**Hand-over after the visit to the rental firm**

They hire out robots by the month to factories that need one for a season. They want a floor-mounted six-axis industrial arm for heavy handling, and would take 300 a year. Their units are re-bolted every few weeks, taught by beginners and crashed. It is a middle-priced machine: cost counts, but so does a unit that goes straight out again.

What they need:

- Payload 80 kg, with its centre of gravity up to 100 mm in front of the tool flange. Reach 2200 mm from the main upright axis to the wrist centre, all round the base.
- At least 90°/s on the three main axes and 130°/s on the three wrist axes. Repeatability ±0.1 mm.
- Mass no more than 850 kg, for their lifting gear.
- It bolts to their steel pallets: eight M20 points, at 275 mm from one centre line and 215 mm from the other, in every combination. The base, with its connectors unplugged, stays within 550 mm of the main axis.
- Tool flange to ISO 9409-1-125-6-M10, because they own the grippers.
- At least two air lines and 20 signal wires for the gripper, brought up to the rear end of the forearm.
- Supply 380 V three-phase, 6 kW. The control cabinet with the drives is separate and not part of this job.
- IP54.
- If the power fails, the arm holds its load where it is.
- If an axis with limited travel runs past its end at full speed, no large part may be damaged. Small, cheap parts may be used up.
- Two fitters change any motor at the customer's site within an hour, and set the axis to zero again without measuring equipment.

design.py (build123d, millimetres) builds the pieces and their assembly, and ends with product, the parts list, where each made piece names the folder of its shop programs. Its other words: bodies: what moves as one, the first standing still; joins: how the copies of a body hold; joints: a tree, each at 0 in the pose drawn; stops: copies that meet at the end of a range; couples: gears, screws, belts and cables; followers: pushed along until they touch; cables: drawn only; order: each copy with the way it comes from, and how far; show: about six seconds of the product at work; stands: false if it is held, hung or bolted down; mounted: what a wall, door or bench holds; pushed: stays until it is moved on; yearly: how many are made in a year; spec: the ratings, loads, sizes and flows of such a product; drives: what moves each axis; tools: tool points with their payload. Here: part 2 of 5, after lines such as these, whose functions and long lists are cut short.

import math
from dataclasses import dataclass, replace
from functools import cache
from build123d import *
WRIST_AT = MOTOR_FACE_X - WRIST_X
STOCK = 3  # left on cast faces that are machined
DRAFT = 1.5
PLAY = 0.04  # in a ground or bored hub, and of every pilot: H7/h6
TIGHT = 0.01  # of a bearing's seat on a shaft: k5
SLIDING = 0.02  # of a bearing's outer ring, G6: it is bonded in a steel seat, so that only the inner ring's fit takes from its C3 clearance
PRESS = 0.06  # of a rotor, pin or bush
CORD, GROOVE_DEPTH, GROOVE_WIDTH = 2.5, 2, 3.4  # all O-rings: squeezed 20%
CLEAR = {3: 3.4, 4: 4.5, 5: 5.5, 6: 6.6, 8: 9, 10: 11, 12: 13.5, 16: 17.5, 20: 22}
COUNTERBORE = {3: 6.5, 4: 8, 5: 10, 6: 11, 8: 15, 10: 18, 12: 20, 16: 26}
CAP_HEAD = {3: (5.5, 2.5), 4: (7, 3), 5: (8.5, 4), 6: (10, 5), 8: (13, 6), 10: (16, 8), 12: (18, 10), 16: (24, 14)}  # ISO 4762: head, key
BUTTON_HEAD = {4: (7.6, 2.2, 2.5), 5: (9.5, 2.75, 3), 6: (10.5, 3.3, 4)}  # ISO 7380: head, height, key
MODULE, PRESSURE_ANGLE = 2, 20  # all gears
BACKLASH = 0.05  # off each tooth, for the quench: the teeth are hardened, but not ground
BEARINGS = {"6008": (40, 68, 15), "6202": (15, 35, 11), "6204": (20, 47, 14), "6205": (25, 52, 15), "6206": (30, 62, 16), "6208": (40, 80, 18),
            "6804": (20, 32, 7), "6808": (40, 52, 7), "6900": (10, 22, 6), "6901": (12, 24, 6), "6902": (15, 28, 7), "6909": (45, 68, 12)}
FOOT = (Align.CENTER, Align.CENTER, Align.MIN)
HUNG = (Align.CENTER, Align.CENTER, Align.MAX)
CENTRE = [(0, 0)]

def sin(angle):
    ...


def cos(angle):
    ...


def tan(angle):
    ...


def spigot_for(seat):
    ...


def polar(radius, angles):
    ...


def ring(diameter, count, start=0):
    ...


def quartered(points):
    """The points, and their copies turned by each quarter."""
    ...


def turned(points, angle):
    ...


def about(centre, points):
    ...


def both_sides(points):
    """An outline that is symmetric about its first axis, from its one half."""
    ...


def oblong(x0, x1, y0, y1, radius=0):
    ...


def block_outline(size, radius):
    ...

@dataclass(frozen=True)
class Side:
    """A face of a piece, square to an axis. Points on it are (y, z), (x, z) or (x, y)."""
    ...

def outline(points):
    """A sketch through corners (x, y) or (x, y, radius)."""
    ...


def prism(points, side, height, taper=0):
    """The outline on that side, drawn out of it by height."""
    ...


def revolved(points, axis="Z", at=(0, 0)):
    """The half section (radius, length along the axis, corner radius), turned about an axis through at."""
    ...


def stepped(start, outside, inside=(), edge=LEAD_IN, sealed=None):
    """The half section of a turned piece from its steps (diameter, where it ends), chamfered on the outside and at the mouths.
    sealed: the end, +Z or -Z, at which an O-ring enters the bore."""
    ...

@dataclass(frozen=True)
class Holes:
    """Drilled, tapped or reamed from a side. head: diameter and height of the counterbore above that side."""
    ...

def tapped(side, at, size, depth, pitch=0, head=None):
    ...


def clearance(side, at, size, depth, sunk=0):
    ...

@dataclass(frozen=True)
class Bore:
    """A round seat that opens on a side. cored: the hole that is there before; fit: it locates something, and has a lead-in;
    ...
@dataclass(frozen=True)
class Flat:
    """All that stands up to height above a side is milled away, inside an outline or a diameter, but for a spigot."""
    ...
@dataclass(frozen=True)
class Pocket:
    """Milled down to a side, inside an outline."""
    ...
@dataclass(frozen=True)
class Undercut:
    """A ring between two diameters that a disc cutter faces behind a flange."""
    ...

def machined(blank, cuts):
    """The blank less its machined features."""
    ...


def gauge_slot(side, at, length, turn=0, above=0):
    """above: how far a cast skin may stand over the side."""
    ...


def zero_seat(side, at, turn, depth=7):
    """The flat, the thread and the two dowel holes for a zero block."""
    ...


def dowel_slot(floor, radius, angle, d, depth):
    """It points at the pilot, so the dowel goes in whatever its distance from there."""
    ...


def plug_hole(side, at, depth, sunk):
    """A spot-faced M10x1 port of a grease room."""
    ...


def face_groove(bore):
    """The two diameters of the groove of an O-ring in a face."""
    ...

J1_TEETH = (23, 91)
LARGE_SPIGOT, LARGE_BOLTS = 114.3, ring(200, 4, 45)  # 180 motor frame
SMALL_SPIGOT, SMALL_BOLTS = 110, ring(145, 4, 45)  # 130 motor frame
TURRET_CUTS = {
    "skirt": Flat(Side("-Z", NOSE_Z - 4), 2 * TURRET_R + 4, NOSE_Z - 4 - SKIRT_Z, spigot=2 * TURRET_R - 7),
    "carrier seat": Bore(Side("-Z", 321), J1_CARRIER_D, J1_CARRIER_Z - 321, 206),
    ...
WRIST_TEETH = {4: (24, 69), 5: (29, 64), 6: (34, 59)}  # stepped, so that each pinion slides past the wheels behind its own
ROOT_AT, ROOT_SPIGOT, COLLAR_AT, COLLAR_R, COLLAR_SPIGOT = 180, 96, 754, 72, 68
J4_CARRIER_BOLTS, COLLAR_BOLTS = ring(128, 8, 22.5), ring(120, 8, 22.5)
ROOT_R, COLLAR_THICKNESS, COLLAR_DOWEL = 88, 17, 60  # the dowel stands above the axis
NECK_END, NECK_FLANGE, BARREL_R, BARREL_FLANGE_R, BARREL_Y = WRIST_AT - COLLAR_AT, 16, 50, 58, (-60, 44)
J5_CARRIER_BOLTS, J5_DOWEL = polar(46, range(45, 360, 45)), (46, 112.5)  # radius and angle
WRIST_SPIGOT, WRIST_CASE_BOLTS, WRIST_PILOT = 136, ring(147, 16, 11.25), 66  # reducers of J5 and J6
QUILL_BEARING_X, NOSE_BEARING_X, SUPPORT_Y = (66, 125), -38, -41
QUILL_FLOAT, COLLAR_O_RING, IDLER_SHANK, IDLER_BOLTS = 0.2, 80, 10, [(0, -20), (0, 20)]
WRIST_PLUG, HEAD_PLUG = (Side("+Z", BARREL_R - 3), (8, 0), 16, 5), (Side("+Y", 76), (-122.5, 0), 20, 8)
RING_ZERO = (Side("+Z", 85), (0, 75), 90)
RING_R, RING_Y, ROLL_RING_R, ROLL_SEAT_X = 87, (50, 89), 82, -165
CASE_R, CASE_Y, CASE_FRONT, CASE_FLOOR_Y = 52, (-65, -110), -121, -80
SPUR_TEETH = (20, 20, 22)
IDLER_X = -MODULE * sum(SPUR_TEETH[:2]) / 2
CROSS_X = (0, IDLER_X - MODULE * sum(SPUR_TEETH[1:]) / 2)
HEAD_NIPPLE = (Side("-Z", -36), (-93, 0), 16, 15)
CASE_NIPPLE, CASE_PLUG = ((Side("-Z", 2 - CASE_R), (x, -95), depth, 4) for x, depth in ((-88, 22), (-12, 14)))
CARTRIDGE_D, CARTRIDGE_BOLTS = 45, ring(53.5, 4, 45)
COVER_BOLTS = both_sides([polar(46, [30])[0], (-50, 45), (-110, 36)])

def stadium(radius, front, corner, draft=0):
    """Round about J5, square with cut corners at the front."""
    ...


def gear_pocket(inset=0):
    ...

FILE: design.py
@cache
def wrist_body_skin():
    near, far = BARREL_Y
    back = NECK_END - NECK_FLANGE
    with BuildPart() as body:
        add(revolved([(0, 0), (45, 0), (45, 95), (48, back - 5, 3), (COLLAR_R, back - 1.5, 2), (COLLAR_R, NECK_END + 1.5), (0, NECK_END + 1.5)], "X"))
        add(revolved([(0, near - 1.5), (BARREL_R, near - 1.5), (BARREL_R, 20, 4), (BARREL_FLANGE_R, 24, 3), (BARREL_FLANGE_R, far + 1.5), (0, far + 1.5)], "Y"))
    return body.part


@cache
def wrist_body_room():
    with BuildPart() as room:
        add(revolved([(0, 0), (33, 0), (33, 44, 5), (28, 52, 5), (28, NECK_END + 25), (0, NECK_END + 25)], "X"))
        add(revolved([(0, -85), (28, -85), (28, -36, 3), (35, -33, 3), (35, 18, 5), (29, 26, 5), (29, 70), (0, 70)], "Y"))
    return room.part


@cache
def wrist_body_casting():
    with BuildPart() as casting:
        add(wrist_body_skin())
        add(wrist_body_room(), mode=Mode.SUBTRACT)
    return casting.part


WRIST_BODY_CUTS = {
    "collar face": Flat(Side("+X", NECK_END), 148, 4, cored=56),
    "quill seat": Bore(Side("+X", NECK_END), COLLAR_SPIGOT, NECK_END - QUILL_BEARING_X[0] + QUILL_FLOAT, 56, sealed=True),
    "O-ring groove": Undercut(Side("+X", NECK_END - GROOVE_DEPTH), face_groove(COLLAR_O_RING), GROOVE_DEPTH),
    "bevel way": Bore(Side("+X", QUILL_BEARING_X[0] - QUILL_FLOAT), 64, 22, 56, fit=False),
    "collar threads": tapped(Side("+X", NECK_END), COLLAR_BOLTS, 8, NECK_FLANGE + 7),
    "collar dowel hole": Holes(Side("+X", NECK_END), [(0, COLLAR_DOWEL)], 6, 9, "ream"),
    "carrier face": Flat(Side("+Y", BARREL_Y[1]), 120, 4, cored=58),
    "carrier seat": Bore(Side("+Y", BARREL_Y[1]), WRIST_PILOT, 26, 58),
    "carrier threads": tapped(Side("+Y", BARREL_Y[1]), J5_CARRIER_BOLTS, 8, 20),
    "carrier dowel slot": dowel_slot(Side("+Y", BARREL_Y[1] - 11), *J5_DOWEL, 8, 11),
    "bearing face": Flat(Side("-Y", BARREL_Y[0]), 104, 4, cored=56),
    "bearing seat": Bore(Side("-Y", BARREL_Y[0]), BEARINGS["6909"][1] + SLIDING, SUPPORT_Y - BARREL_Y[0], 56),
    "nose face": Bore(Side("-X", -BARREL_R - 1), 28, 3, fit=False),
    "nose seat": Bore(Side("-X", 2 - BARREL_R), BEARINGS["6900"][1] + SLIDING, BARREL_R - 2 + NOSE_BEARING_X),
    "nose way": Holes(Side("-X", NOSE_BEARING_X), CENTRE, 17, 6),
    "grease port": plug_hole(*WRIST_PLUG),
    "gauge slot": gauge_slot(Side("+Z", BARREL_FLANGE_R), (0, BARREL_Y[1] - 9), 22, 90, 1),
}


def make_wrist_body():
    return machined(wrist_body_casting(), WRIST_BODY_CUTS)


def gabled(y0, y1, half=100):
    """The room between two faces of the head that lean by the draft from its parting at z = 0."""
    lean = half * tan(DRAFT)
    return prism(both_sides([(y1, 0), (y1 - lean, half), (y0 + lean, half), (y0, 0)]), Side("+X", -2 * half), 3 * half)


@cache
def wrist_head_skin():
    near, far = RING_Y
    with BuildPart() as yoke:
        add(prism(both_sides([(-61.5, 0), (-62, 19, 10), (-92, 40, 25), (-136, 44, 6)]), Side("+Y", -84), 160))
        fillet(yoke.edges().filter_by(lambda e: abs(e.center().Y + 4) > 79), 5)
        add(gabled(-83.9, 75.9), mode=Mode.INTERSECT)
    with BuildPart() as bridge:
        add(prism(both_sides([(-46, 60), (-130, 33, 12)]), Side("+Y", near + 11), 18))
        fillet(bridge.edges().filter_by(lambda e: abs(e.center().Y - near - 20) > 8 and e.center().X < -47), 4)
        add(gabled(near + 11.1, near + 28.9), mode=Mode.INTERSECT)
    with BuildPart() as bend_ring:
        add(revolved([(0, near - 1), (72, near - 1), (75, near + 9, 3), (RING_R, near + 10, 4), (RING_R, far + 1.5), (0, far + 1.5)], "Y"))
        add(gabled(near, far + 10), mode=Mode.INTERSECT)
    with BuildPart() as case:
        add(prism(stadium(CASE_R, CASE_FRONT, 14, DRAFT), Side("-Y", CASE_Y[0] + 1), CASE_Y[0] - CASE_Y[1] + 2.5))
        add(gabled(CASE_Y[1] - 10, CASE_Y[0]), mode=Mode.INTERSECT)
    with BuildPart() as head:
        add([yoke.part, bridge.part, bend_ring.part, case.part])
        add(revolved([(0, -84), (30, -84), (66, -115, 30), (ROLL_RING_R, -132, 6), (ROLL_RING_R, ROLL_SEAT_X - 1.5), (0, ROLL_SEAT_X - 1.5)], "X"))
        add(revolved([(0, -70), (29, -70), (29, 16, 10), (0, 21)], "Y", (CROSS_X[1], 0)))
    return head.part


@cache
def wrist_head_rooms():
    """The cores of the J5 reducer, of the spur gears and of the J6 reducer, each with its print."""
    near, far = RING_Y
    bend = revolved([(0, near - 20), (60, near - 20), (60, near), (64, far + 5), (64, far + 30), (0, far + 30)], "Y")
    roll = revolved([(0, -68), (17, -68, 8), (18, -122, 3), (52, -122, 6), (54, -136), (63, -138, 3), (64, ROLL_SEAT_X - 60), (0, ROLL_SEAT_X - 60)], "X")
    with BuildPart() as spur:
        add(prism(gear_pocket(STOCK), Side("-Y", CASE_FLOOR_Y - STOCK), 80))
        add(revolved([(0, -90), (16, -90), (15, -4), (0, -4)], "Y", (CROSS_X[1], 0)))
        add(roll, mode=Mode.SUBTRACT)
    return [bend, spur.part, roll]


@cache
def wrist_head_casting():
    with BuildPart() as casting:
        add(wrist_head_skin())
        add(wrist_head_rooms(), mode=Mode.SUBTRACT)
    return casting.part


WRIST_HEAD_CUTS = {
    "ring face": Flat(Side("+Y", RING_Y[1]), 2 * RING_R + 2, 4, cored=126),
    "J5 reducer seat": Bore(Side("+Y", RING_Y[1]), WRIST_SPIGOT, 34, 120, sealed=True),
    "J5 case threads": tapped(Side("+Y", RING_Y[1]), WRIST_CASE_BOLTS, 6, 17),
    "cover face": Flat(Side("-Y", CASE_Y[1]), oblong(-127, 58, -58, 58), 4),
    "gear pocket": Pocket(Side("-Y", CASE_FLOOR_Y), gear_pocket(), CASE_FLOOR_Y - CASE_Y[1]),
    "first cartridge seat": Bore(Side("-Y", CASE_FLOOR_Y), CARTRIDGE_D, 17, sealed=True),
    "second cartridge seat": Bore(Side("-Y", CASE_FLOOR_Y), CARTRIDGE_D, -CASE_FLOOR_Y, at=[(CROSS_X[1], 0)], sealed=True),
    "cartridge threads": tapped(Side("-Y", CASE_FLOOR_Y), [p for x in CROSS_X for p in about((x, 0), CARTRIDGE_BOLTS)], 4, 10),
    "idler pin hole": Holes(Side("-Y", CASE_FLOOR_Y), [(IDLER_X, 0)], IDLER_SHANK, 7, "ream"),
    "idler threads": tapped(Side("-Y", CASE_FLOOR_Y), about((IDLER_X, 0), IDLER_BOLTS), 5, 9.3),
    "grease port": plug_hole(*HEAD_PLUG),
    "grease inlet": plug_hole(*HEAD_NIPPLE),
    "case grease inlet": plug_hole(*CASE_NIPPLE),
    "case grease port": plug_hole(*CASE_PLUG),
    "cover threads": tapped(Side("-Y", CASE_Y[1]), COVER_BOLTS, 4, 10),
    "roll face": Flat(Side("-X", ROLL_SEAT_X), 2 * ROLL_RING_R + 10, 4, cored=126),
    "J6 reducer seat": Bore(Side("-X", ROLL_SEAT_X), WRIST_SPIGOT, 34, 104, sealed=True),
    "J6 carrier room": Bore(Side("-X", ROLL_SEAT_X + 34), 116, 13, fit=False),
    "bevel room": Bore(Side("-X", ROLL_SEAT_X + 47), 48, 32, fit=False),
    "J6 case threads": tapped(Side("-X", ROLL_SEAT_X), WRIST_CASE_BOLTS, 6, 14),
    **zero_seat(*RING_ZERO),
    "gauge slot": gauge_slot(Side("+Z", ROLL_RING_R), (ROLL_SEAT_X + 7, 0), 18, above=1),
}


def make_wrist_head():
    return machined(wrist_head_casting(), WRIST_HEAD_CUTS)


# ---------------------------------------------------------------- standard parts
@cache
def make_cap_screw(size, length):
    head, key = CAP_HEAD[size]
    with BuildPart() as screw:
        add(revolved([(0, -length), (size / 2 - 0.5, -length), (size / 2, 0.5 - length), (size / 2, 0), (head / 2, 0), (head / 2, 0.9 * size),
                      (head / 2 - 0.1 * size, size), (0, size)]))
        with BuildSketch(Plane.XY.offset(size)):
            RegularPolygon(key / 2, 6, major_radius=False)
        extrude(amount=-0.55 * size, mode=Mode.SUBTRACT)
    return screw.part


@cache
def make_button_screw(size, length):
    head, height, key = BUTTON_HEAD[size]
    with BuildPart() as screw:
        add(revolved([(0, -length), (size / 2 - 0.5, -length), (size / 2, 0.5 - length), (size / 2, 0), (head / 2, 0), (head / 2, 0.15 * height),
                      (0.45 * head, 0.4 * height), (0.27 * head, height), (0, height)]))
        with BuildSketch(Plane.XY.offset(height)):
            RegularPolygon(key / 2, 6, major_radius=False)
        extrude(amount=-0.6 * height, mode=Mode.SUBTRACT)
    return screw.part


def make_ring(bore, outside, width):
    with BuildPart() as part:
        with BuildSketch():
            Circle(outside / 2)
            Circle(bore / 2, mode=Mode.SUBTRACT)
        extrude(amount=width)
    return part.part


def raceway(name, gap):
    """Steps along the parting of a bearing's rings."""
    bore, outside, width = BEARINGS[name]
    d = bore + 0.32 * (outside - bore) + gap
    return [(d, 0.3 * width - gap / 2), (d + 0.3 * (outside - bore), 0.7 * width + gap / 2), (d, width)]


def make_inner_ring(name):
    bore, _, width = BEARINGS[name]
    return revolved(stepped(0, raceway(name, 0), [(bore, width)], 0))


def make_outer_ring(name):
    _, outside, width = BEARINGS[name]
    return revolved(stepped(0, [(outside, width)], raceway(name, 0.1), 0))


def make_o_ring(bore):
    with BuildPart() as part:
        Torus((bore + CORD) / 2, CORD / 2)
    return part.part


def radial_groove(bore, z):
    return revolved(oblong(bore / 2, bore / 2 + GROOVE_DEPTH + 1, z - GROOVE_WIDTH / 2, z + GROOVE_WIDTH / 2))


def make_gear_room_ring():
    path = TURRET_CUTS["O-ring groove"].path
    with BuildPart() as cord:
        with BuildSketch(Plane(path @ 0, z_dir=path % 0)):
            Circle(CORD / 2)
        sweep(path=path)
    return cord.part


def make_snap_ring(shaft):
    groove, thickness, section, _ = SNAP_RINGS[shaft]
    with BuildPart() as clip:
        add(make_ring(groove, groove + 2 * section, thickness))
        Box(shaft, shaft / 8, 2 * thickness, align=(Align.MIN, Align.CENTER, Align.MIN), mode=Mode.SUBTRACT)
    return clip.part


def snap_groove(shaft, start):
    groove, _, _, slot = SNAP_RINGS[shaft]
    return revolved(oblong(groove / 2, shaft / 2 + 1, start, start + slot))


def make_shaft_seal(shaft, outside):
    r, coat = shaft / 2, outside / 2 + 0.1
    return revolved([(coat, 0), (coat, SEAL_WIDTH), (coat - 1.5, SEAL_WIDTH), (coat - 1.5, 1.5), (r + 2.5, 1.5), (r + 2.5, 6), (r - 0.2, 5), (r + 1, 0)])


@dataclass(frozen=True)
class Key:
    """A DIN 6885 A key on the +x side of a shaft along z."""
    shaft: float
    width: float
    height: float
    sunk: float
    span: tuple

    @property
    def floor(self):
        return self.shaft / 2 - self.sunk

    @property
    def top(self):
        """Where the hub's keyway ends."""
        return self.floor + self.height + 0.3

    @property
    def name(self):
        return f"parallel key DIN 6885 A {self.width}x{self.height}x{self.span[1] - self.span[0]}"

    def place(self):
        return Side("+X", self.floor).place((0, sum(self.span) / 2))

    def seat(self, tight=0):
        with BuildPart() as slot:
            with BuildSketch():
                SlotOverall(self.span[1] - self.span[0], self.width - tight, rotation=90)
            extrude(amount=self.height)
        return slot.part

    def in_shaft(self):
        return self.seat(KEY_TIGHT).moved(self.place())

    def in_hub(self, start, end):
        return prism(oblong(0, self.top, -self.width / 2 - 0.01, self.width / 2 + 0.01), Side("+Z", start), end - start)


def make_key(key):
    return key.seat()


def make_dowel(d, length):
    return revolved(stepped(0, [(d, length)], edge=0.1 * d))


def make_grease_plug():
    with BuildPart() as plug:
        Cylinder(5, 8, align=HUNG)
        with BuildSketch():
            RegularPolygon(7, 6, major_radius=False)
        extrude(amount=6)
        add(revolved([(0, 6), (6.5, 6), (6.5, 13, 2), (0, 13)]))
    return plug.part


def make_screw_plug():
    size, length, collar, height, key = SCREW_PLUG
    with BuildPart() as plug:
        add(revolved([(0, -length), (size / 2, -length), (size / 2, 0), (collar / 2, 0), (collar / 2, height - 0.5), (collar / 2 - 0.5, height), (0, height)]))
        with BuildSketch(Plane.XY.offset(height)):
            RegularPolygon(key / 2, 6, major_radius=False)
        extrude(amount=-height - 2, mode=Mode.SUBTRACT)
    return plug.part


def make_set_screw(size, length):
    with BuildPart() as screw:
        add(revolved([(0, -length), (size / 2 - 0.6, -length), (size / 2, 0.6 - length), (size / 2, 0), (0, 0)]))
        with BuildSketch():
            RegularPolygon(size / 4, 6, major_radius=False)
        extrude(amount=-0.4 * length, mode=Mode.SUBTRACT)
    return screw.part


def make_hex_bolt(length):
    with BuildPart() as bolt:
        with BuildSketch():
            RegularPolygon(M6_NUT[1] / 2, 6, major_radius=False)
        extrude(amount=4)
        Cylinder(M6_NUT[0] / 2, length, align=HUNG)
    return bolt.part


def make_clinch_nut():
    return revolved(stepped(-0.9, [(CLINCH_HOLE, 0), (7.9, 2)], [(4, 2)], 0))


def make_cable_lug():
    with BuildPart() as lug:
        with BuildSketch():
            Circle(6)
            Rectangle(LUG_BARREL[0] + 2, 7, align=(Align.MIN, Align.CENTER))
            Circle(3.2, mode=Mode.SUBTRACT)
        extrude(amount=LUG_PALM)
        with Locations(Side("+X", LUG_BARREL[0]).place((0, LUG_BARREL[2]))):
            Cylinder(3, LUG_BARREL[1] - LUG_BARREL[0], align=FOOT)
    return lug.part


def make_nut(size, flats, height):
    with BuildPart() as nut:
        with BuildSketch():
            RegularPolygon(flats / 2, 6, major_radius=False)
            Circle(size / 2, mode=Mode.SUBTRACT)
        extrude(amount=height)
    return nut.part


def make_panel_socket(thread):
    with BuildPart() as socket:
        add(revolved(stepped(-SOCKET_DEPTH, [(thread, 0), (thread + 11, 4), (thread + 5, 20)], [(0, 6), (thread, 20)])))
        with Locations((0, thread / 2, 6)):
            Box(3, 3, 13, align=FOOT)
    return socket.part


def make_power_socket():
    """Size 24B bulkhead housing with its modules."""
    with BuildPart() as socket:
        for size, start, height in (((140, 45), 0, POWER_FLANGE), ((120, 42), 0, 29), ((110, 34), -SOCKET_DEPTH, SOCKET_DEPTH)):
            add(prism(block_outline(size, 4), Side("+Z", start), height))
        add(prism(block_outline((112, 34), 2), Side("-Z", 29), 10), mode=Mode.SUBTRACT)
    return machined(socket.part, {"holes": clearance(Side("+Z", POWER_FLANGE), POWER_BOLTS, 4, POWER_FLANGE)})


def make_drain_union():
    return revolved(stepped(-8, [(10, 0), (15, DRAIN_UNION_HEIGHT)], [(6, DRAIN_UNION_HEIGHT - 12), (HOSE_D, DRAIN_UNION_HEIGHT)]))


def make_blanking_plug():
    return revolved(stepped(6, [(HOSE_D, 16), (13, 28)]))


def make_air_union():
    with BuildPart() as union:
        add(revolved(stepped(-SOCKET_DEPTH, [(UNION_THREAD, 0), (17.5, 16)], [(HOSE_D, 8 - SOCKET_DEPTH), (8, 6), (HOSE_D, 16)])))
        with BuildSketch():
            RegularPolygon(UNION_FLATS / 2, 6, major_radius=False)
            Circle(6, mode=Mode.SUBTRACT)
        extrude(amount=8)
    return union.part


SEAL_WIDTH, HOSE_D, SHIM, CLINCH_HOLE, M6_NUT = 7, 10, 0.5, 5.4, (6, 10, 5.2)
# A mitre gear on a 15 shaft lies between two shims. They are chosen in steps of 0.05 and always add up to 1, which sets its depth in mesh by 0.5 either way.
SHIMS = {12: 15, 15: 19, 35: 45}
ENCODER_THREAD, SIGNAL_THREAD, UNION_THREAD, UNION_FLATS, SOCKET_DEPTH, NUT_HEIGHT = 20, 25, 18, 21, 16, 5
LOCK_NUTS = {ENCODER_THREAD: (24, 1.5), SIGNAL_THREAD: (30, 1.5), UNION_THREAD: (UNION_FLATS, 1)}  # flats, pitch
POWER_CUTOUT, POWER_BOLTS, POWER_FLANGE = (112, 35), [(x, y) for x in (-65, 65) for y in (-16, 16)], 5  # size 24B
DRAIN_UNION_HEIGHT, WASHER_M8 = 20, (8.4, 16, 1.6)
SHAFT_SEALS = {"20": (20, 32), "25": (25, 40), "40": (40, 62), "40x52": (40, 52), "45": (45, 62), "45x68": (45, 68)}
TOOTHED_WASHER = (6.4, 11, 0.7)  # DIN 6798 A, pressed flat and without its teeth
LUG_PALM, LUG_BARREL = 1, (10, 20, 3.2)  # DIN 46234; the barrel's start, end and height
DRAIN_BREATHER = (10, 10)
SCREW_PLUG = (10, 8, 14, 3, 5)  # DIN 908: thread, its length, collar, its height, key
SNAP_RINGS = {15: (14.4, 1, 1.3, 1.1), 20: (19.2, 1.2, 1.75, 1.3), 40: (38.8, 1.5, 2.3, 1.6), 75: (73.2, 2, 3.4, 2.15)}  # SW: groove, thickness, section, slot
KEY_TIGHT = 0.02  # P9


# ---------------------------------------------------------------- gears
def involute(angle):
    return math.degrees(tan(angle)) - angle


def tooth_half_angle(teeth, radius, thickness=math.pi * MODULE / 2 - BACKLASH, module=MODULE, pressure=PRESSURE_ANGLE):
    """Half the angle that a tooth fills at that radius."""
    pitch_r = module * teeth / 2
    base_r = pitch_r * cos(pressure)
    return math.degrees(thickness / (2 * pitch_r)) + involute(pressure) - involute(math.degrees(math.acos(min(base_r / radius, 1))))


def tip_d(teeth):
    return MODULE * (teeth + 2)


def gap_cutters(teeth, radii, half_angle, span):
    """The gaps between teeth, of which the first lies on +x. radii: root, foot of the involute and tip."""
    root, foot, tip = radii
    flank = [polar(r, [180 / teeth - half_angle(r)])[0] for r in (root, foot, (foot + tip) / 2, tip)]
    with BuildSketch(Plane.XY.offset(span[0])) as gap:
        with BuildLine():
            for way in (1, -1):
                points = [(x, way * y) for x, y in flank]
                if foot > root:
                    Line(*points[:2])
                ThreePointArc(*points[1:])
                Polyline(points[3], (tip + 1, points[3][1]), (tip + 1, 0))
            Line(flank[0], (flank[0][0], -flank[0][1]))
        make_face()
    with BuildPart() as cutter:
        extrude(gap.sketch, amount=span[1] - span[0], dir=(0, 0, 1))
    return [cutter.part.rotate(Axis.Z, (k + 0.5) * 360 / teeth) for k in range(teeth)]


def tooth_gaps(teeth, span):
    pitch_r = MODULE * teeth / 2
    root = pitch_r - 1.25 * MODULE
    return gap_cutters(teeth, (root, max(root, pitch_r * cos(PRESSURE_ANGLE)), pitch_r + MODULE), lambda r: tooth_half_angle(teeth, r), span)


@dataclass(frozen=True)
class Spline:
    """A hobbed involute spline, which centres on its flanks."""
    teeth: int
    tip: float
    module, flank = 0.8, 25

    @property
    def shift(self):
        return (self.tip / self.module - self.teeth) / 2 - 1

    @property
    def thickness(self):
        return self.module * (math.pi / 2 + 2 * self.shift * tan(self.flank))

    @property
    def root(self):
        return self.tip - 4.5 * self.module

    @property
    def neck(self):
        """Where the hob runs out."""
        return self.root - 0.2

    @property
    def bore(self):
        return self.tip - 1.8

    def half_angle(self, radius, play=0):
        return tooth_half_angle(self.teeth, radius, self.thickness - play, self.module, self.flank)

    def on_shaft(self, span, play):
        foot = max(self.root, self.module * self.teeth * cos(self.flank))
        return gap_cutters(self.teeth, (self.root / 2, foot / 2, self.tip / 2), lambda r: self.half_angle(r, play), span)

    def hub_outline(self):
        radii = [self.bore / 2 + height for height in (-0.1, 0.3, 0.65, 1)]
        tooth = [polar(r, [way * self.half_angle(r)])[0] for way in (-1, 1) for r in radii[::-way]]
        return [p for k in range(self.teeth) for p in turned(tooth, k * 360 / self.teeth)]

    def in_hub(self, span):
        return prism(self.hub_outline(), Side("+Z", span[0]), span[1] - span[0])


def meshed(driver, driver_teeth, origin, axis, teeth, contact):
    """The place of a gear on that axis whose teeth lie in the gaps of the driver at the point of contact."""
    own, axis, contact = Plane(driver), Vector(axis), Vector(contact)
    near = own.to_local_coords(contact)
    angle = math.degrees(math.atan2(near.Y, near.X))
    reach = contact - Vector(origin)
    reach = (reach - axis * reach.dot(axis)).normalized()
    sense = math.copysign(1, (own.y_dir * cos(angle) - own.x_dir * sin(angle)).dot(axis.cross(reach)))
    turn = sense * ((0.5 - angle * driver_teeth / 360) % 1) * 360 / teeth
    return Plane(origin, x_dir=reach * cos(turn) + axis.cross(reach) * sin(turn), z_dir=axis).location


def make_mitre_gear(teeth, face, front, hub, key, cuts=None, bore=()):
    """Straight mitre gear, cone apex at the origin. hub: its diameter, and the shoulder that a shim parts it from.
    bore: the steps (diameter, where it ends) in front of its seat, in which the keyway runs out."""
    r, slant = MODULE * teeth / 2, cos(45)
    small, virtual = 1 - face * slant / r, teeth / slant
    back_r = r / slant

    def on_cone(height, size=1.0):
        return ((r + height * slant) * size, (r - height * slant) * size)

    def gap(size):
        points = []
        for height in (-1.2 * MODULE, -0.6 * MODULE, 0, 0.5 * MODULE, 1.1 * MODULE):
            half = 180 / virtual - tooth_half_angle(virtual, back_r + height)
            across, up = (back_r + height) * sin(half), (back_r + height) * cos(half) - back_r
            points.append((on_cone(up, size)[0], across * size, on_cone(up, size)[1]))
        return Wire.make_polygon([*points, *((x, -y, z) for x, y, z in reversed(points))])

    heel = on_cone(-2.5 * MODULE)
    back = hub[1] - SHIM
    toe = small * 2 * r - front
    cutter = Solid.make_loft([gap(small - 0.08), gap(1.08)], ruled=True)
    starts = [front, *(end for _, end in bore)]
    inside = [(d / 2, z) for (d, end), start in zip([*bore, (key.shaft, back)], starts) for z in (start, end)]
    with BuildPart() as gear:
        add(revolved([(toe, front), on_cone(MODULE, small), on_cone(MODULE), heel, (hub[0] / 2, heel[1]), (hub[0] / 2, back), *inside[::-1]]))
        add([cutter.rotate(Axis.Z, (k + 0.5) * 360 / teeth) for k in range(teeth)], mode=Mode.SUBTRACT)
        add(key.in_hub(starts[-1] - 1, back + 1), mode=Mode.SUBTRACT)
    return machined(gear.part, cuts or {})


def make_spur_gear(section, teeth, span, *ways, cuts=None):
    """A turned blank less its tooth gaps, its keyway or spline, and its holes."""
    with BuildPart() as gear:
        add(revolved(section))
        add([*tooth_gaps(teeth, span), *ways], mode=Mode.SUBTRACT)
    return machined(gear.part, cuts or {})


# ---------------------------------------------------------------- servo motors: flange face at z = 0, shaft to -z, sockets to +x
@dataclass(frozen=True)
class Socket:
    """A keyed socket whose flange is screwed over a lead pocket in the frame's wall. In its own frame z = 0 is that wall, and y points to the motor's back."""
    at: float  # along the motor
    d: float
    height: float
    way: float  # width of the pocket
    tail: float = 0  # how much further pocket and flange run back, to get behind the winding

    def edge(self, half, radius):
        return oblong(-half, half, -half, half + self.tail, radius)

    @property
    def flange(self):
        return self.edge(self.d / 2 + 2, 4)

    @property
    def bolts(self):
        return [p[:2] for p in self.edge(self.d / 2 - 2, 0)]

    @property
    def pocket(self):
        return self.edge(self.way / 2, self.way / 2 - 0.1)


@dataclass(frozen=True)
class Motor:
    name: str
    family: str  # motors of one family share shields and cap
    side: float
    notch: float
    length: float
    flange: float
    corner_d: float
    spigot: float
    bolts: list
    bolt: int
    bore: float
    key: Key
    shaft_length: float
    front: str  # bearings
    rear: str
    seal: str
    stator: tuple
    rotor_d: float
    brake: tuple  # diameter, length, bolt circle, screw size, screw length
    tie: tuple  # size, length, x, y
    cap: float
    power: Socket

    @property
    def pilot_end(self):
        return FRONT_BEARING_Z + BEARINGS[self.front][2]

    @property
    def brake_span(self):
        return self.length - REAR_BOSS - self.brake[1], self.length - REAR_BOSS

    @property
    def rear_bearing_span(self):
        start = self.length - REAR_BOSS + BEARING_FLOAT
        return start, start + BEARINGS[self.rear][2]

    @property
    def core_span(self):
        return self.stator[0] + END_WINDING, self.stator[1] - END_WINDING

    @property
    def tie_seat(self):
        return self.length - REAR_PLATE + 7 - self.tie[1]

    @property
    def ties(self):
        return quartered([self.tie[2:]])

    @property
    def rotor_seat(self):
        return BEARINGS[self.front][0] * 5 // 4

    @property
    def hub_seat(self):
        return BEARINGS[self.rear][0] + 6

    @property
    def signal(self):
        return Socket(self.length - 30, 28, 28, 16)

    @property
    def wall(self):
        return Side("+X", self.side / 2)

    @property
    def lead_way(self):
        """How far from the axis the encoder's lead passes the rear shield."""
        return BEARINGS[self.rear][1] // 2 + 9

    @property
    def cap_bolts(self):
        return [(8 - self.cap / 2, self.cap / 2 - 8), (self.cap / 2 - 8, 8 - self.cap / 2)]


SPIGOT_HEIGHT, FRONT_BEARING_Z, REAR_PLATE, REAR_PILOT, REAR_BOSS, CAP_HEIGHT, CAP_WALL, CAP_EAR = 4, 8, 14, 4, 30, 45, 2.5, 3.5
CAP_COLLAR = 7.5  # under each ear of the cap, through its foam gasket, for the screw to clamp on
SOCKET_FLANGE, SOCKET_STUB, LEAD_PLUG = 3, 3, (6, 8)  # the lead plug's nose and body
ENCODER_D, ENCODER_BOLTS, BOARD_THICKNESS, MAGNET, MAGNET_GAP = 58, polar(25.5, (90, 270)), 1.6, (6, 3), 3
SHAFT_SHORT, HOLDER_SHANK = 12, (8, 5)  # a brass holder keeps the magnet's field out of the steel shaft
LEAD_WAY, ENCODER_PLUG, END_WINDING = (7, 16), (16, 0), 14  # the way passes the encoder's plug
BEARING_FLOAT, WAVE_HEIGHT = 1, 1.5  # the rear bearing slides on a wave washer as the frame warms
LARGE = Motor("Large", "Large", 180, 36, 300, 18, 232, LARGE_SPIGOT, LARGE_BOLTS, 12, 150, Key(35, 10, 8, 5, (-68, -12)), 70, "6208", "6206", "40", (29, 180), 104,
              (140, 60, 124, 5, 70), (6, 280, 80, 42), 100, Socket(175, 42, 56, 28, 16))

SMALL = Motor("Small", "Small", 130, 26, 215, 12, 166, SMALL_SPIGOT, SMALL_BOLTS, 8, 106, Key(22, 6, 6, 3.5, (-50, -10)), 50, "6205", "6204", "25", (28, 112), 62,
              (90, 33, 76, 4, 40), (5, 200, 58.5, 30), 80, Socket(126, 35, 42, 24))
LONG = replace(SMALL, name="Long", length=275, stator=(28, 172), brake=(90, 43, 76, 4, 50), tie=(5, 260, *SMALL.tie[2:]),
               power=replace(SMALL.power, at=186))


def frame_outline(motor):
    half, inner = motor.side / 2, motor.side / 2 - motor.notch
    return quartered([(half, inner, 2), (inner, inner, 11), (inner, half, 2)])


def flange_outline(motor):
    half = motor.side / 2
    return oblong(-half, half, -half, half, round((half / cos(45) - motor.corner_d / 2) / (1 / cos(45) - 1)))


def motor_o_ring(motor):
    return round(motor.spigot + CORD)


def front_shield_cuts(motor):
    front, back = Side("-Z", -SPIGOT_HEIGHT), Side("+Z", motor.pilot_end)
    bore, outside, width = BEARINGS[motor.front]
    return {
        "flange face": Flat(Side("-Z", 0), motor.corner_d + 2, SPIGOT_HEIGHT, spigot=spigot_for(motor.spigot)),
        "seal seat": Bore(front, SHAFT_SEALS[motor.seal][1], SEAL_WIDTH + 1),
        "O-ring groove": Undercut(Side("-Z", GROOVE_DEPTH), face_groove(motor_o_ring(motor)), GROOVE_DEPTH),
        "mounting holes": clearance(Side("-Z", 0), motor.bolts, motor.bolt, motor.flange),
        "tie holes": clearance(Side("-Z", motor.tie_seat), motor.ties, motor.tie[0], motor.flange - motor.tie_seat, motor.tie_seat),
        "frame face": Flat(Side("+Z", motor.flange), motor.corner_d + 2, motor.pilot_end - motor.flange, spigot=spigot_for(motor.bore + 2)),
        "bearing seat": Bore(back, outside + SLIDING, width),
        "shaft way": Bore(Side("+Z", FRONT_BEARING_Z), round(bore + 0.32 * (outside - bore)) + 2, 5, fit=False),
    }


def make_front_shield(motor):
    return machined(prism(flange_outline(motor), Side("+Z", -SPIGOT_HEIGHT), motor.pilot_end + SPIGOT_HEIGHT), front_shield_cuts(motor))


def frame_cuts(motor):
    wall, sockets = (motor.side - motor.bore) / 2 + 4, {"power": motor.power, "signal": motor.signal}
    return {
        "front recess": Bore(Side("-Z", motor.flange), motor.bore + 2, motor.pilot_end - motor.flange + 1, motor.bore),
        "stator seat": Bore(Side("-Z", motor.flange), motor.bore, motor.core_span[1] - motor.flange, motor.bore - 2, fit=False),
        "rear recess": Bore(Side("+Z", motor.length - REAR_PLATE), motor.bore + 2, REAR_PILOT + 1, motor.bore - 2),
        **{f"{kind} lead pocket": Pocket(Side("+X", motor.wall.level - wall), about((0, s.at), s.pocket), wall) for kind, s in sockets.items()},
        "socket threads": tapped(motor.wall, [p for s in sockets.values() for p in about((0, s.at), s.bolts)], 3, 6.5),
    }


def tie_way(motor):
    return CLEAR[motor.tie[0]] + 0.5


def make_frame(motor):
    with BuildPart() as frame:
        with BuildSketch(Plane.XY.offset(motor.flange)):
            add(outline(frame_outline(motor)))
            Circle(motor.bore / 2 - 1, mode=Mode.SUBTRACT)
            with Locations(*motor.ties):
                Circle(tie_way(motor) / 2, mode=Mode.SUBTRACT)
        extrude(amount=motor.length - REAR_PLATE - motor.flange)
    return machined(frame.part, frame_cuts(motor))


def rear_shield_cuts(motor):
    """The rear shield's outer face is z = 0."""
    boss, plate, back = Side("-Z", -REAR_BOSS), Side("-Z", -REAR_PLATE), Side("+Z", 0)
    _, outside, width = BEARINGS[motor.rear]
    depth, way = BEARING_FLOAT + width + WAVE_HEIGHT, about((motor.lead_way, 0), block_outline(LEAD_WAY, 3.4))
    return {
        "brake boss": Flat(Side("-Z", -REAR_PLATE - REAR_PILOT), motor.corner_d, REAR_BOSS - REAR_PLATE - REAR_PILOT, spigot=motor.brake[0]),
        "frame face": Flat(plate, motor.corner_d, REAR_PILOT, spigot=spigot_for(motor.bore + 2)),
        "bearing seat": Bore(boss, outside + SLIDING, depth),
        "magnet room": Bore(Side("-Z", depth - REAR_BOSS), min(outside - 7, 42), REAR_BOSS - depth + 1, fit=False),
        "lead slot": Pocket(Side("-Z", -REAR_PLATE + 4), [way[0], *((motor.bore / 2 - 2, y, r) for _, y, r in way[1:3]), way[3]], REAR_BOSS - REAR_PLATE + 4),
        "lead way": Pocket(Side("+Z", -REAR_PLATE + 3), way, REAR_PLATE - 3),
        "brake threads": tapped(boss, ring(motor.brake[2], 3, 60), motor.brake[3], motor.brake[4] - motor.brake[1] + 2),
        "tie threads": tapped(plate, motor.ties, motor.tie[0], 9),
        "board threads": tapped(back, ENCODER_BOLTS, 3, 8),
        "cap threads": tapped(back, motor.cap_bolts, 4, 11),
    }


def make_rear_shield(motor):
    return machined(prism(frame_outline(motor), Side("-Z", 0), REAR_BOSS), rear_shield_cuts(motor))


def cap_outline(motor, inset=0):
    half, cut = motor.cap / 2 - inset, 9 - inset * 0.6
    return quartered([(half, half - cut, 5 - inset), (half - cut, half, 5 - inset)])


def cap_flutes(motor, level, wall):
    """Two corners are drawn in over the screws."""
    return [prism(about((x * (1 + 10 / abs(x)), y * (1 + 10 / abs(y))), block_outline((29 + 2 * wall,) * 2, 4.5 + wall)), Side("+Z", level), CAP_HEIGHT, -1)
            for x, y in motor.cap_bolts]


def cap_skin(motor):
    with BuildPart() as skin:
        add(prism(cap_outline(motor), Side("+Z", 0), CAP_HEIGHT, 1))
        fillet(skin.faces().sort_by(Axis.Z)[-1].edges(), 2.5)
        add(cap_flutes(motor, CAP_EAR, 0), mode=Mode.SUBTRACT)
        with BuildSketch():
            with Locations(*motor.cap_bolts):
                Circle(CAP_COLLAR / 2)
        extrude(amount=-FOAM_FITTED, taper=1)
    return skin.part


def cap_room(motor):
    with BuildPart() as room:
        add(prism(cap_outline(motor, CAP_WALL), Side("+Z", 0), CAP_HEIGHT - CAP_WALL, 1))
        fillet(room.faces().sort_by(Axis.Z)[-1].edges(), 1)
        add(cap_flutes(motor, 0, CAP_WALL), mode=Mode.SUBTRACT)
    return room.part


def cap_pins(motor):
    return [revolved([(0, -FOAM_FITTED), (CLEAR[4] / 2, -FOAM_FITTED), (CLEAR[4] / 2 + 0.1, CAP_EAR + 1), (0, CAP_EAR + 1)], at=p) for p in motor.cap_bolts]


def make_encoder_cap(motor):
    with BuildPart() as cap:
        add(cap_skin(motor))
        add([cap_room(motor), *cap_pins(motor)], mode=Mode.SUBTRACT)
    return cap.part


def cap_gasket(motor):
    """Edge, thickness, holes and window."""
    half, ear = motor.cap / 2 - 3, motor.cap / 2 - 15
    window = [(half, half - 7, 2), (half - 7, half, 2), (-ear, half, 2), (-ear, ear, 6), (-half, ear, 2)]
    return cap_outline(motor, -1), FOAM, [(p, CAP_COLLAR) for p in motor.cap_bolts], [window + turned(window, 180)]


def make_wave_washer(motor):
    outside = BEARINGS[motor.rear][1]
    return make_ring(outside - 8, outside - 0.5, WAVE_HEIGHT)


def motor_shaft_steps(motor):
    brake_start, (shoulder, end) = motor.brake_span[0], motor.rear_bearing_span
    return -SPIGOT_HEIGHT - motor.shaft_length, [(motor.key.shaft, -SPIGOT_HEIGHT), (BEARINGS[motor.front][0] + TIGHT, motor.pilot_end),
                                                 (motor.rotor_seat, brake_start),
                                                 (motor.hub_seat, shoulder), (BEARINGS[motor.rear][0] + TIGHT, end), (14, motor.length - SHAFT_SHORT)]


def motor_shaft_cuts(motor):
    brake_start, brake_end = motor.brake_span
    return {
        "end thread": tapped(Side("-Z", -SPIGOT_HEIGHT - motor.shaft_length), CENTRE, motor.bolt, 2.5 * motor.bolt),
        "holder seat": Holes(Side("+Z", motor.length - SHAFT_SHORT), CENTRE, HOLDER_SHANK[0], HOLDER_SHANK[1] + 1),
        "brake flat": Pocket(Side("+X", motor.hub_seat / 2 - 2), oblong(-25, 25, brake_start, brake_end + 5, 5), 2),
    }


def make_motor_shaft(motor):
    with BuildPart() as shaft:
        add(revolved(stepped(*motor_shaft_steps(motor))))
        add(motor.key.in_shaft(), mode=Mode.SUBTRACT)
    return machined(shaft.part, motor_shaft_cuts(motor))


def make_stator(motor):
    (start, end), (a, b) = motor.stator, motor.core_span
    core, gap = motor.bore / 2 - 0.1, motor.rotor_d / 2 + 0.7
    return revolved([(gap + 3, start, 4), (core - 4, start, 4), (core - 4, a), (core, a), (core, b), (core - 4, b), (core - 4, end, 4),
                     (gap + 3, end, 4), (gap + 3, b), (gap, b), (gap, a), (gap + 3, a)])


def make_rotor(motor):
    start, end = motor.core_span
    return revolved(stepped(start, [(motor.rotor_d, end)], [(motor.rotor_seat - PRESS, end)]))


def make_brake(motor):
    """Coil body and armature; z = 0 is the face toward the rotor."""
    d, length, circle, size, _ = motor.brake
    hub, disc = motor.hub_seat + 14.2, circle - 11
    return machined(revolved(stepped(0, [(d, length)], [(hub, 4), (disc, 10), (hub, length)])),
                    {"holes": clearance(Side("-Z", 0), ring(circle, 3, 60), size, length)})


def make_brake_disc(motor):
    hub = motor.hub_seat + 14
    with BuildPart() as disc:
        add(revolved(stepped(0, [(hub, 4.1), (motor.brake[2] - 13, 9.9), (hub, 20)])))
        with BuildSketch():
            Circle(motor.hub_seat / 2)
            with Locations((motor.hub_seat / 2 - 2, 0)):
                Rectangle(5, hub, align=(Align.MIN, Align.CENTER), mode=Mode.SUBTRACT)
        extrude(amount=20, mode=Mode.SUBTRACT)
    return disc.part


def make_encoder_board():
    with BuildPart() as board:
        with BuildSketch():
            Circle(ENCODER_D / 2)
            with Locations(*ENCODER_BOLTS):
                Circle(1.6, mode=Mode.SUBTRACT)
        extrude(amount=BOARD_THICKNESS)
    return board.part


def make_magnet():
    with BuildPart() as magnet:
        Cylinder(MAGNET[0] / 2, MAGNET[1], align=FOOT)
    return magnet.part


HOLDER_TOP = SHAFT_SHORT - MAGNET_GAP
HOLDER_STEPS = (-HOLDER_SHANK[1], [(HOLDER_SHANK[0] - PLAY, 0), (12, HOLDER_TOP)], [(0, HOLDER_TOP - MAGNET[1]), (MAGNET[0] + 0.1, HOLDER_TOP)], 0.3)


def make_magnet_holder():
    return revolved(stepped(*HOLDER_STEPS))


def make_motor_socket(socket, inner_plug=False):
    d, middle = socket.d, socket.height / 2
    with BuildPart() as body:
        add(revolved(stepped(-SOCKET_STUB, [(socket.way - 1, 0), (d - 3, middle), (d - 10, middle + 7)], [(0, middle), (d - 14, middle + 7)])))
        add(prism(socket.flange, Side("+Z", 0), SOCKET_FLANGE))
        if inner_plug:
            with Locations((0, 0, -SOCKET_STUB)):
                Cylinder(socket.way / 2 - 4, LEAD_PLUG[0] + 0.5, align=FOOT, mode=Mode.SUBTRACT)
    return machined(body.part, {"holes": clearance(Side("+Z", SOCKET_FLANGE), socket.bolts, 3, SOCKET_FLANGE)})


def make_lead_plug(socket):
    """On the leads of winding, thermistor and brake. It is drawn out through the pocket, and pushed into the socket's back before that is screwed on."""
    nose, body = LEAD_PLUG
    return revolved(stepped(-SOCKET_STUB - body, [(socket.way - 4, -SOCKET_STUB), (socket.way - 8, nose - SOCKET_STUB)]))


def make_motor_plug(socket):
    d, height = socket.d, socket.height
    with BuildPart() as plug:
        add(revolved(stepped(height / 2, [(d, height - 4), (d - 8, height)], [(d - 10, height / 2 + 8), (0, height)], 1)))
    return plug.part


# ---------------------------------------------------------------- motor pinions and wheels
WHEEL_SPANS = {4: (66, 80), 5: (45, 59), 6: (24, 38)}  # along the forearm
PINION_STEM, HUB_MOUTH = 38, -SPIGOT_HEIGHT - 1  # a hub is drawn onto the end face of its motor's shaft, and stays off the shoulder
J1_PINION_SPAN, J1_PINION_SCREW_Z, PINION_SCREW_Z = (-142, -115), -129, -63
J1_WHEEL_SPAN, J1_SLEEVE_D, J1_SLEEVE_TOP, J1_WHEEL_BOLTS = (335, 357), 110, 338, ring(97, 6)
J4_SLEEVE_D, J4_SLEEVE_AT, J4_WHEEL_SPIGOT, J4_WHEEL_END, J4_WHEEL_BOLTS = 78, 88, 62, 114, ring(75, 4, 45)
TUBE_D, BAR_D, RUN_OUT = 45, 14, 10
TUBE_SPLINE, BAR_SPLINE = Spline(48, 39.8), Spline(15, BAR_D - 0.2)
# Across a tooth: each long shaft is pressed into place at the elbow, and slides at the wrist.
# Quill, spindle and inner shaft are cut from bar that comes tempered to 30 HRC, so no quench follows their sliding splines.
SPLINE_TIGHT, SPLINE_PLAY = -0.02, 0.06
TAIL_END, SOCKET_LENGTH, CHIP_ROOM, SPLINE_LEAD_IN = 148, 18, 8, 1


def hub_bore(motor, relief):
    """The steps of a pinion's bore, from the floor that the shaft's end bears on. The keyway runs out in the relief."""
    return [(relief, motor.key.span[0]), (motor.key.shaft + 0.02, HUB_MOUTH)]


def pinion_span(joint):
    return -WHEEL_SPANS[joint][1] - 1, -WHEEL_SPANS[joint][0] + 1


def wrist_pinion_steps(joint):
    start, end = pinion_span(joint)
    tip, floor = PINION_SCREW_Z - 9, -SPIGOT_HEIGHT - SMALL.shaft_length
    stem = [(PINION_STEM, start)] if start > tip else []
    return (min(start, tip), [*stem, (tip_d(WRIST_TEETH[joint][0]), end), (PINION_STEM, HUB_MOUTH)],
            [(COUNTERBORE[8], PINION_SCREW_Z), (CLEAR[8], floor), *hub_bore(SMALL, 29)])


def make_wrist_pinion(joint):
    return make_spur_gear(stepped(*wrist_pinion_steps(joint)), WRIST_TEETH[joint][0], pinion_span(joint), SMALL.key.in_hub(SMALL.key.span[0], 0))


J1_PINION_STEPS = (J1_PINION_SPAN[0], [(tip_d(J1_TEETH[0]), J1_PINION_SPAN[1]), (40, -94), (54, HUB_MOUTH)],
                   [(COUNTERBORE[12], J1_PINION_SCREW_Z), (CLEAR[12], -SPIGOT_HEIGHT - LARGE.shaft_length), *hub_bore(LARGE, 44)])


def make_j1_pinion():
    return make_spur_gear(stepped(*J1_PINION_STEPS), J1_TEETH[0], J1_PINION_SPAN, LARGE.key.in_hub(LARGE.key.span[0], 0))


J1_WHEEL_STEPS = (J1_WHEEL_SPAN[0], [(tip_d(J1_TEETH[1]), J1_WHEEL_SPAN[1])], [(J1_SLEEVE_D + PLAY, J1_SLEEVE_TOP), (82, J1_WHEEL_SPAN[1])])
J1_WHEEL_CUTS = {"screw holes": clearance(Side("+Z", J1_WHEEL_SPAN[1] - 7), J1_WHEEL_BOLTS, 6, 12, 7)}


def make_j1_wheel():
    return make_spur_gear(stepped(*J1_WHEEL_STEPS), J1_TEETH[1], J1_WHEEL_SPAN, cuts=J1_WHEEL_CUTS)


# Each wheel carries the next on two bearings that stand apart, and a lip seal in front of them keeps the grease in the elbow.
OUTER_PAIR_AT, INNER_PAIR_AT = (WHEEL_SPANS[4][0], 97), (WHEEL_SPANS[5][0], 128)
OUTER_SNAP_Z, INNER_SNAP_Z = OUTER_PAIR_AT[1] + BEARINGS["6808"][2], INNER_PAIR_AT[1] + BEARINGS["6804"][2]
J4_WHEEL_O_RING, J4_WHEEL_SEAL_Z, J4_WHEEL_SUNK = J4_WHEEL_SPIGOT - 2 * GROOVE_DEPTH, 94, 5.5
J4_WHEEL_STEPS = (WHEEL_SPANS[4][0], [(tip_d(WRIST_TEETH[4][1]), WHEEL_SPANS[4][1]), (J4_SLEEVE_D + 10, J4_SLEEVE_AT), (spigot_for(J4_WHEEL_SPIGOT), J4_WHEEL_END)],
                  [(52 + SLIDING, OUTER_PAIR_AT[0] + 7), (48, OUTER_PAIR_AT[1]), (52 + SLIDING, J4_WHEEL_END)])
J4_WHEEL_CUTS = {"screw holes": clearance(Side("-Z", WHEEL_SPANS[4][0] + J4_WHEEL_SUNK), J4_WHEEL_BOLTS, 5, J4_SLEEVE_AT - WHEEL_SPANS[4][0] - J4_WHEEL_SUNK,
                                          J4_WHEEL_SUNK)}


def make_j4_wheel():
    return make_spur_gear(stepped(*J4_WHEEL_STEPS), WRIST_TEETH[4][1], WHEEL_SPANS[4], radial_groove(J4_WHEEL_O_RING, J4_WHEEL_SEAL_Z), cuts=J4_WHEEL_CUTS)


TAIL_SPLINE_SPAN = (J4_WHEEL_END + 2 + RUN_OUT, TAIL_END)
J5_WHEEL_STEPS = (WHEEL_SPANS[5][0], [(tip_d(WRIST_TEETH[5][1]), WHEEL_SPANS[5][1]), (43.5, OUTER_PAIR_AT[0]), (40 + TIGHT, J4_WHEEL_END + 2),
                                      (TUBE_SPLINE.neck, TAIL_SPLINE_SPAN[0]), (TUBE_SPLINE.tip, TAIL_END)],
                  [(32 + SLIDING, INNER_PAIR_AT[0] + 7), (27, INNER_PAIR_AT[1]), (32 + SLIDING, TAIL_END)])


def web_cuts(joint):
    """The screws of the J4 wheel pass through the two wheels behind it."""
    start, end = WHEEL_SPANS[joint]
    return {"screw ways": Holes(Side("-Z", start), J4_WHEEL_BOLTS, 12, end - start + 0.5)}


def make_j5_wheel():
    return make_spur_gear(stepped(*J5_WHEEL_STEPS), WRIST_TEETH[5][1], WHEEL_SPANS[5], *TUBE_SPLINE.on_shaft(TAIL_SPLINE_SPAN, SPLINE_TIGHT),
                          snap_groove(40, OUTER_SNAP_Z), cuts=web_cuts(5))


def socket_steps(end):
    return [(0, end - SOCKET_LENGTH - CHIP_ROOM), (BAR_SPLINE.bore, end)]


STUB_END = TAIL_END + 4
J6_WHEEL_STEPS = (WHEEL_SPANS[6][0], [(tip_d(WRIST_TEETH[6][1]), WHEEL_SPANS[6][1]), (23.5, INNER_PAIR_AT[0]), (20 + TIGHT, STUB_END)], socket_steps(STUB_END))


def make_j6_wheel():
    return make_spur_gear(stepped(*J6_WHEEL_STEPS), WRIST_TEETH[6][1], WHEEL_SPANS[6], BAR_SPLINE.in_hub((STUB_END - SOCKET_LENGTH, STUB_END)),
                          snap_groove(20, INNER_SNAP_Z), cuts=web_cuts(6))


# ---------------------------------------------------------------- wrist drive: z from the wrist centre along each shaft
# At 820 N m on J5 or J6 a shaft carries 23.5 N m. Each gear is warmed and shrunk on, which holds 60 N m; its key alone would bear 104 MPa.
# A roll mitre then sees 1170 MPa on its flanks, and the bearing behind it 1.8 kN of its static 3.7.
BEND_MITRE, ROLL_MITRE, MITRE_FACE = 30, 20, 10
MITRE_FRONT, MITRE_BACK, BEND_FRONT, BEND_BACK, SNAP_LAND = 15, 37, 25, 47, 3
MITRE_NOSE = SHIM + SNAP_LAND  # how far a shaft stands out of its mitre gear
QUILL_END, SPINDLE_END = 180, 294
QUILL_KEY = Key(35, 6, 6, 3, (46, 62))
MITRE_KEY, BEND_KEY, SPUR_KEY = (Key(15, 5, 5, 3, span) for span in ((16, 36), (26, 46), (83, 103)))
GEAR_SEAT = MITRE_KEY.shaft + TIGHT
CROSS_BEARING_Z, SPUR_SPAN, CARTRIDGE_END = (MITRE_BACK, 70), (92, 104), 6 - CASE_FLOOR_Y
CROSS_SHIM_Z, IDLER_LAND = CROSS_BEARING_Z[1] + BEARINGS["6202"][2], (97.5, 98.5)
SNAP_SLOT = SNAP_RINGS[15][3]
QUILL_HUB, SET_SCREW = (52, QUILL_BEARING_X[0]), (5, 6)
# 6.5 of rim under the teeth, which the keyway doesn't reach; then a relief, so that the gear isn't shrunk over the bearing in the quill's nose
QUILL_GEAR_BORE = [(31, MITRE_BACK - 1), (42, MITRE_BACK + 8)]
QUILL_GEAR_CUTS = {"set screw": tapped(Side("+Y", QUILL_HUB[0] / 2), [(0, 54)], SET_SCREW[0], 9)}
END_WASHER = (5.3, 15, 1.2)  # ISO 7093 M5
QUILL_SPLINE_SPAN, QUILL_TAIL_BEARING = (QUILL_BEARING_X[1] + 16 + RUN_OUT, QUILL_END), QUILL_END - 17
QUILL_STEPS = (MITRE_BACK, [(QUILL_KEY.shaft + 2 * TIGHT, QUILL_BEARING_X[0]), (40 + TIGHT, QUILL_BEARING_X[0] + 15), (45, QUILL_BEARING_X[1]),
                            (40 + TIGHT, QUILL_BEARING_X[1] + 16), (TUBE_SPLINE.neck, QUILL_SPLINE_SPAN[0]), (TUBE_SPLINE.tip, QUILL_END)],
               [(28 + SLIDING, MITRE_BACK + 7), (25, QUILL_TAIL_BEARING), (32 + SLIDING, QUILL_END)], SPLINE_LEAD_IN)
# the spacer of the quill's bearings carries the seals that keep the grease in the wrist
SPACER_O_RING, SPACER_SEAL_Z, SPACER_LIP_Z = COLLAR_SPIGOT - 2 * GROOVE_DEPTH, 100, QUILL_BEARING_X[1] - 11
SPACER_STEPS = (QUILL_BEARING_X[0] + 15, [(COLLAR_SPIGOT - 0.1, QUILL_BEARING_X[1])],
                [(60, QUILL_BEARING_X[0] + 18), (56, SPACER_LIP_Z), (SHAFT_SEALS["45"][1], QUILL_BEARING_X[1])])
SPINDLE_STEPS = (NOSE_BEARING_X - 6, [(10 + TIGHT, NOSE_BEARING_X), (13, MITRE_FRONT - MITRE_NOSE), (GEAR_SEAT, MITRE_BACK + 7), (19, QUILL_TAIL_BEARING - 21),
                                      (23.5, QUILL_TAIL_BEARING), (20 + TIGHT, QUILL_END + 4), (19, SPINDLE_END)], socket_steps(SPINDLE_END), SPLINE_LEAD_IN)
CARTRIDGE_STEPS = (MITRE_BACK, [(CARTRIDGE_D - 0.02, -CASE_FLOOR_Y), (62, CARTRIDGE_END)],
                   [(35 + SLIDING, MITRE_BACK + 11), (30, CROSS_BEARING_Z[1]), (35 + SLIDING, CARTRIDGE_END)])
CARTRIDGE_O_RING, CARTRIDGE_SEAL_Z = CARTRIDGE_D - 2 * GROOVE_DEPTH, 73
CARTRIDGE_CUTS = {"screw holes": clearance(Side("+Z", CARTRIDGE_END), CARTRIDGE_BOLTS, 4, CARTRIDGE_END + CASE_FLOOR_Y)}
CROSS_SHAFT_STEPS = (MITRE_FRONT - MITRE_NOSE, [(GEAR_SEAT, MITRE_BACK + 11), (20, CROSS_BEARING_Z[1]), (GEAR_SEAT, SPUR_SPAN[1] + SNAP_LAND)])
CROSS_GROOVES = (MITRE_FRONT - SHIM - SNAP_SLOT, SPUR_SPAN[1])
IDLER_STEPS = (SPUR_SPAN[0], [(tip_d(SPUR_TEETH[1]), SPUR_SPAN[1])], [(24 + SLIDING, IDLER_LAND[0]), (22, IDLER_LAND[1]), (24 + SLIDING, SPUR_SPAN[1])])
IDLER_BEARING_Z = (IDLER_LAND[0] - BEARINGS["6901"][2], IDLER_LAND[1])
IDLER_END = IDLER_LAND[1] + BEARINGS["6901"][2]
# the idler's pin stands on a foot, whose two screws take the moment of both meshes: 0.9 kN each at the peak
IDLER_FOOT = (50, 17.5)  # diameter, and across the flats that clear the cartridges
IDLER_PIN_STEPS = (-CASE_FLOOR_Y - 6, [(IDLER_SHANK - 0.02, -CASE_FLOOR_Y), (IDLER_FOOT[0], CARTRIDGE_END), (15.5, IDLER_BEARING_Z[0]), (12, IDLER_END - 0.3)])
IDLER_PIN_CUTS = {"thread": tapped(Side("+Z", IDLER_END - 0.3), CENTRE, 5, 11),
                  "screw holes": clearance(Side("-Z", -CASE_FLOOR_Y), IDLER_BOLTS, 5, CARTRIDGE_END + CASE_FLOOR_Y),
                  **{f"flat {k}": Flat(Side("-Z", CARTRIDGE_END + 0.5), oblong(*sorted((way * IDLER_FOOT[1] / 2, way * 28)), -27, 27), 6.5)
                     for k, way in enumerate((-1, 1), 1)}}
# At the wrist the tube enters its spline first, then the bar, and the collar's pilot last. Their tips hang 0.1 and 0.2 low, within the lead-ins.
DRIVE_TUBE_SPAN = (TAIL_SPLINE_SPAN[0], WRIST_AT - QUILL_END + 25)
DRIVE_TUBE_SPLINES = ((DRIVE_TUBE_SPAN[0], TAIL_END + 2), (WRIST_AT - QUILL_END - 2, DRIVE_TUBE_SPAN[1]))
BAR_SPAN, BAR_TEETH_LENGTH = (STUB_END - SOCKET_LENGTH + 1, WRIST_AT - SPINDLE_END + SOCKET_LENGTH - 1), SOCKET_LENGTH + 1
BAR_SPLINES = ((BAR_SPAN[0], BAR_SPAN[0] + BAR_TEETH_LENGTH), (BAR_SPAN[1] - BAR_TEETH_LENGTH, BAR_SPAN[1]))
BAR_STEPS = (BAR_SPAN[0], [(BAR_SPLINE.tip, BAR_SPLINES[0][1]), (BAR_SPLINE.neck, BAR_SPLINES[0][1] + RUN_OUT), (BAR_D, BAR_SPLINES[1][0] - RUN_OUT),
                           (BAR_SPLINE.neck, BAR_SPLINES[1][0]), (BAR_SPLINE.tip, BAR_SPAN[1])], (), SPLINE_LEAD_IN)


def make_drive_tube():
    (start, end), r = DRIVE_TUBE_SPAN, TUBE_SPLINE.bore / 2
    with BuildPart() as tube:
        add(revolved([(TUBE_D / 2, start), (TUBE_D / 2, end), (r + SPLINE_LEAD_IN, end), (r, end - SPLINE_LEAD_IN), (r, start + SPLINE_LEAD_IN),
                      (r + SPLINE_LEAD_IN, start)]))
        add([TUBE_SPLINE.in_hub(span) for span in DRIVE_TUBE_SPLINES], mode=Mode.SUBTRACT)
    return tube.part


def make_inner_shaft():
    with BuildPart() as bar:
        add(revolved(stepped(*BAR_STEPS)))
        for span, play in zip(BAR_SPLINES, (SPLINE_TIGHT, SPLINE_PLAY)):
            add(BAR_SPLINE.on_shaft(span, play), mode=Mode.SUBTRACT)
    return bar.part


def make_quill():
    with BuildPart() as quill:
        add(revolved(stepped(*QUILL_STEPS)))
        add([QUILL_KEY.in_shaft(), *TUBE_SPLINE.on_shaft(QUILL_SPLINE_SPAN, SPLINE_PLAY)], mode=Mode.SUBTRACT)
    return quill.part


def make_quill_spacer():
    with BuildPart() as spacer:
        add(revolved(stepped(*SPACER_STEPS)))
        add(radial_groove(SPACER_O_RING, SPACER_SEAL_Z), mode=Mode.SUBTRACT)
    return spacer.part


def make_spindle():
    with BuildPart() as spindle:
        add(revolved(stepped(*SPINDLE_STEPS)))
        add([MITRE_KEY.in_shaft(), snap_groove(15, CROSS_GROOVES[0]), BAR_SPLINE.in_hub((SPINDLE_END - SOCKET_LENGTH, SPINDLE_END))], mode=Mode.SUBTRACT)
    return spindle.part


def make_cartridge():
    with BuildPart() as sleeve:
        add(revolved(stepped(*CARTRIDGE_STEPS)))
        add(radial_groove(CARTRIDGE_O_RING, CARTRIDGE_SEAL_Z), mode=Mode.SUBTRACT)
    return machined(sleeve.part, CARTRIDGE_CUTS)


def make_cross_shaft():
    with BuildPart() as shaft:
        add(revolved(stepped(*CROSS_SHAFT_STEPS)))
        add([MITRE_KEY.in_shaft(), SPUR_KEY.in_shaft(), *(snap_groove(15, z) for z in CROSS_GROOVES)], mode=Mode.SUBTRACT)
    return shaft.part


def cross_gear_steps(teeth):
    return CROSS_SHIM_Z + SHIM, [(28, SPUR_SPAN[0]), (tip_d(teeth), SPUR_SPAN[1])], [(SPUR_KEY.shaft - TIGHT, SPUR_SPAN[1])]


def make_cross_gear(teeth):
    return make_spur_gear(stepped(*cross_gear_steps(teeth)), teeth, SPUR_SPAN, SPUR_KEY.in_hub(CROSS_SHIM_Z, SPUR_SPAN[1]))


def make_idler():
    return make_spur_gear(stepped(*IDLER_STEPS), SPUR_TEETH[1], SPUR_SPAN)


def make_idler_pin():
    return machined(revolved(stepped(*IDLER_PIN_STEPS)), IDLER_PIN_CUTS)


# ---------------------------------------------------------------- cycloidal reducers: case, carrier and input, along z
@dataclass(frozen=True)
class Reducer:
    name: str
    ratio: float
    case: tuple  # start and steps; the first step is the spigot
    carrier: tuple  # start, steps, bore steps
    shaft: tuple
    seal_z: float
    case_cuts: dict
    carrier_cuts: dict
    shaft_cuts: dict
    grams: tuple
    key: Key = None
    face_seals: tuple = ()  # part, its face, the O-ring's bore
    funnel: tuple = None  # the carrier's lead-in for the cable tube: its bore, and where it opens

    def grooves(self, part):
        return [make_ring(*face_groove(bore), GROOVE_DEPTH).moved(face.place(out=-GROOVE_DEPTH)) for on, face, bore in self.face_seals if on == part]

    @property
    def o_ring(self):
        return round(self.case[1][0][0]) - 2 * GROOVE_DEPTH

    @property
    def race(self):
        """Diameter, start and end of the main bearings' shoulder."""
        start, end = self.case[0], self.case[1][-1][1]
        return max(d for d, _ in self.carrier[1]), start + (end - start) / 4, end - (end - start) / 4
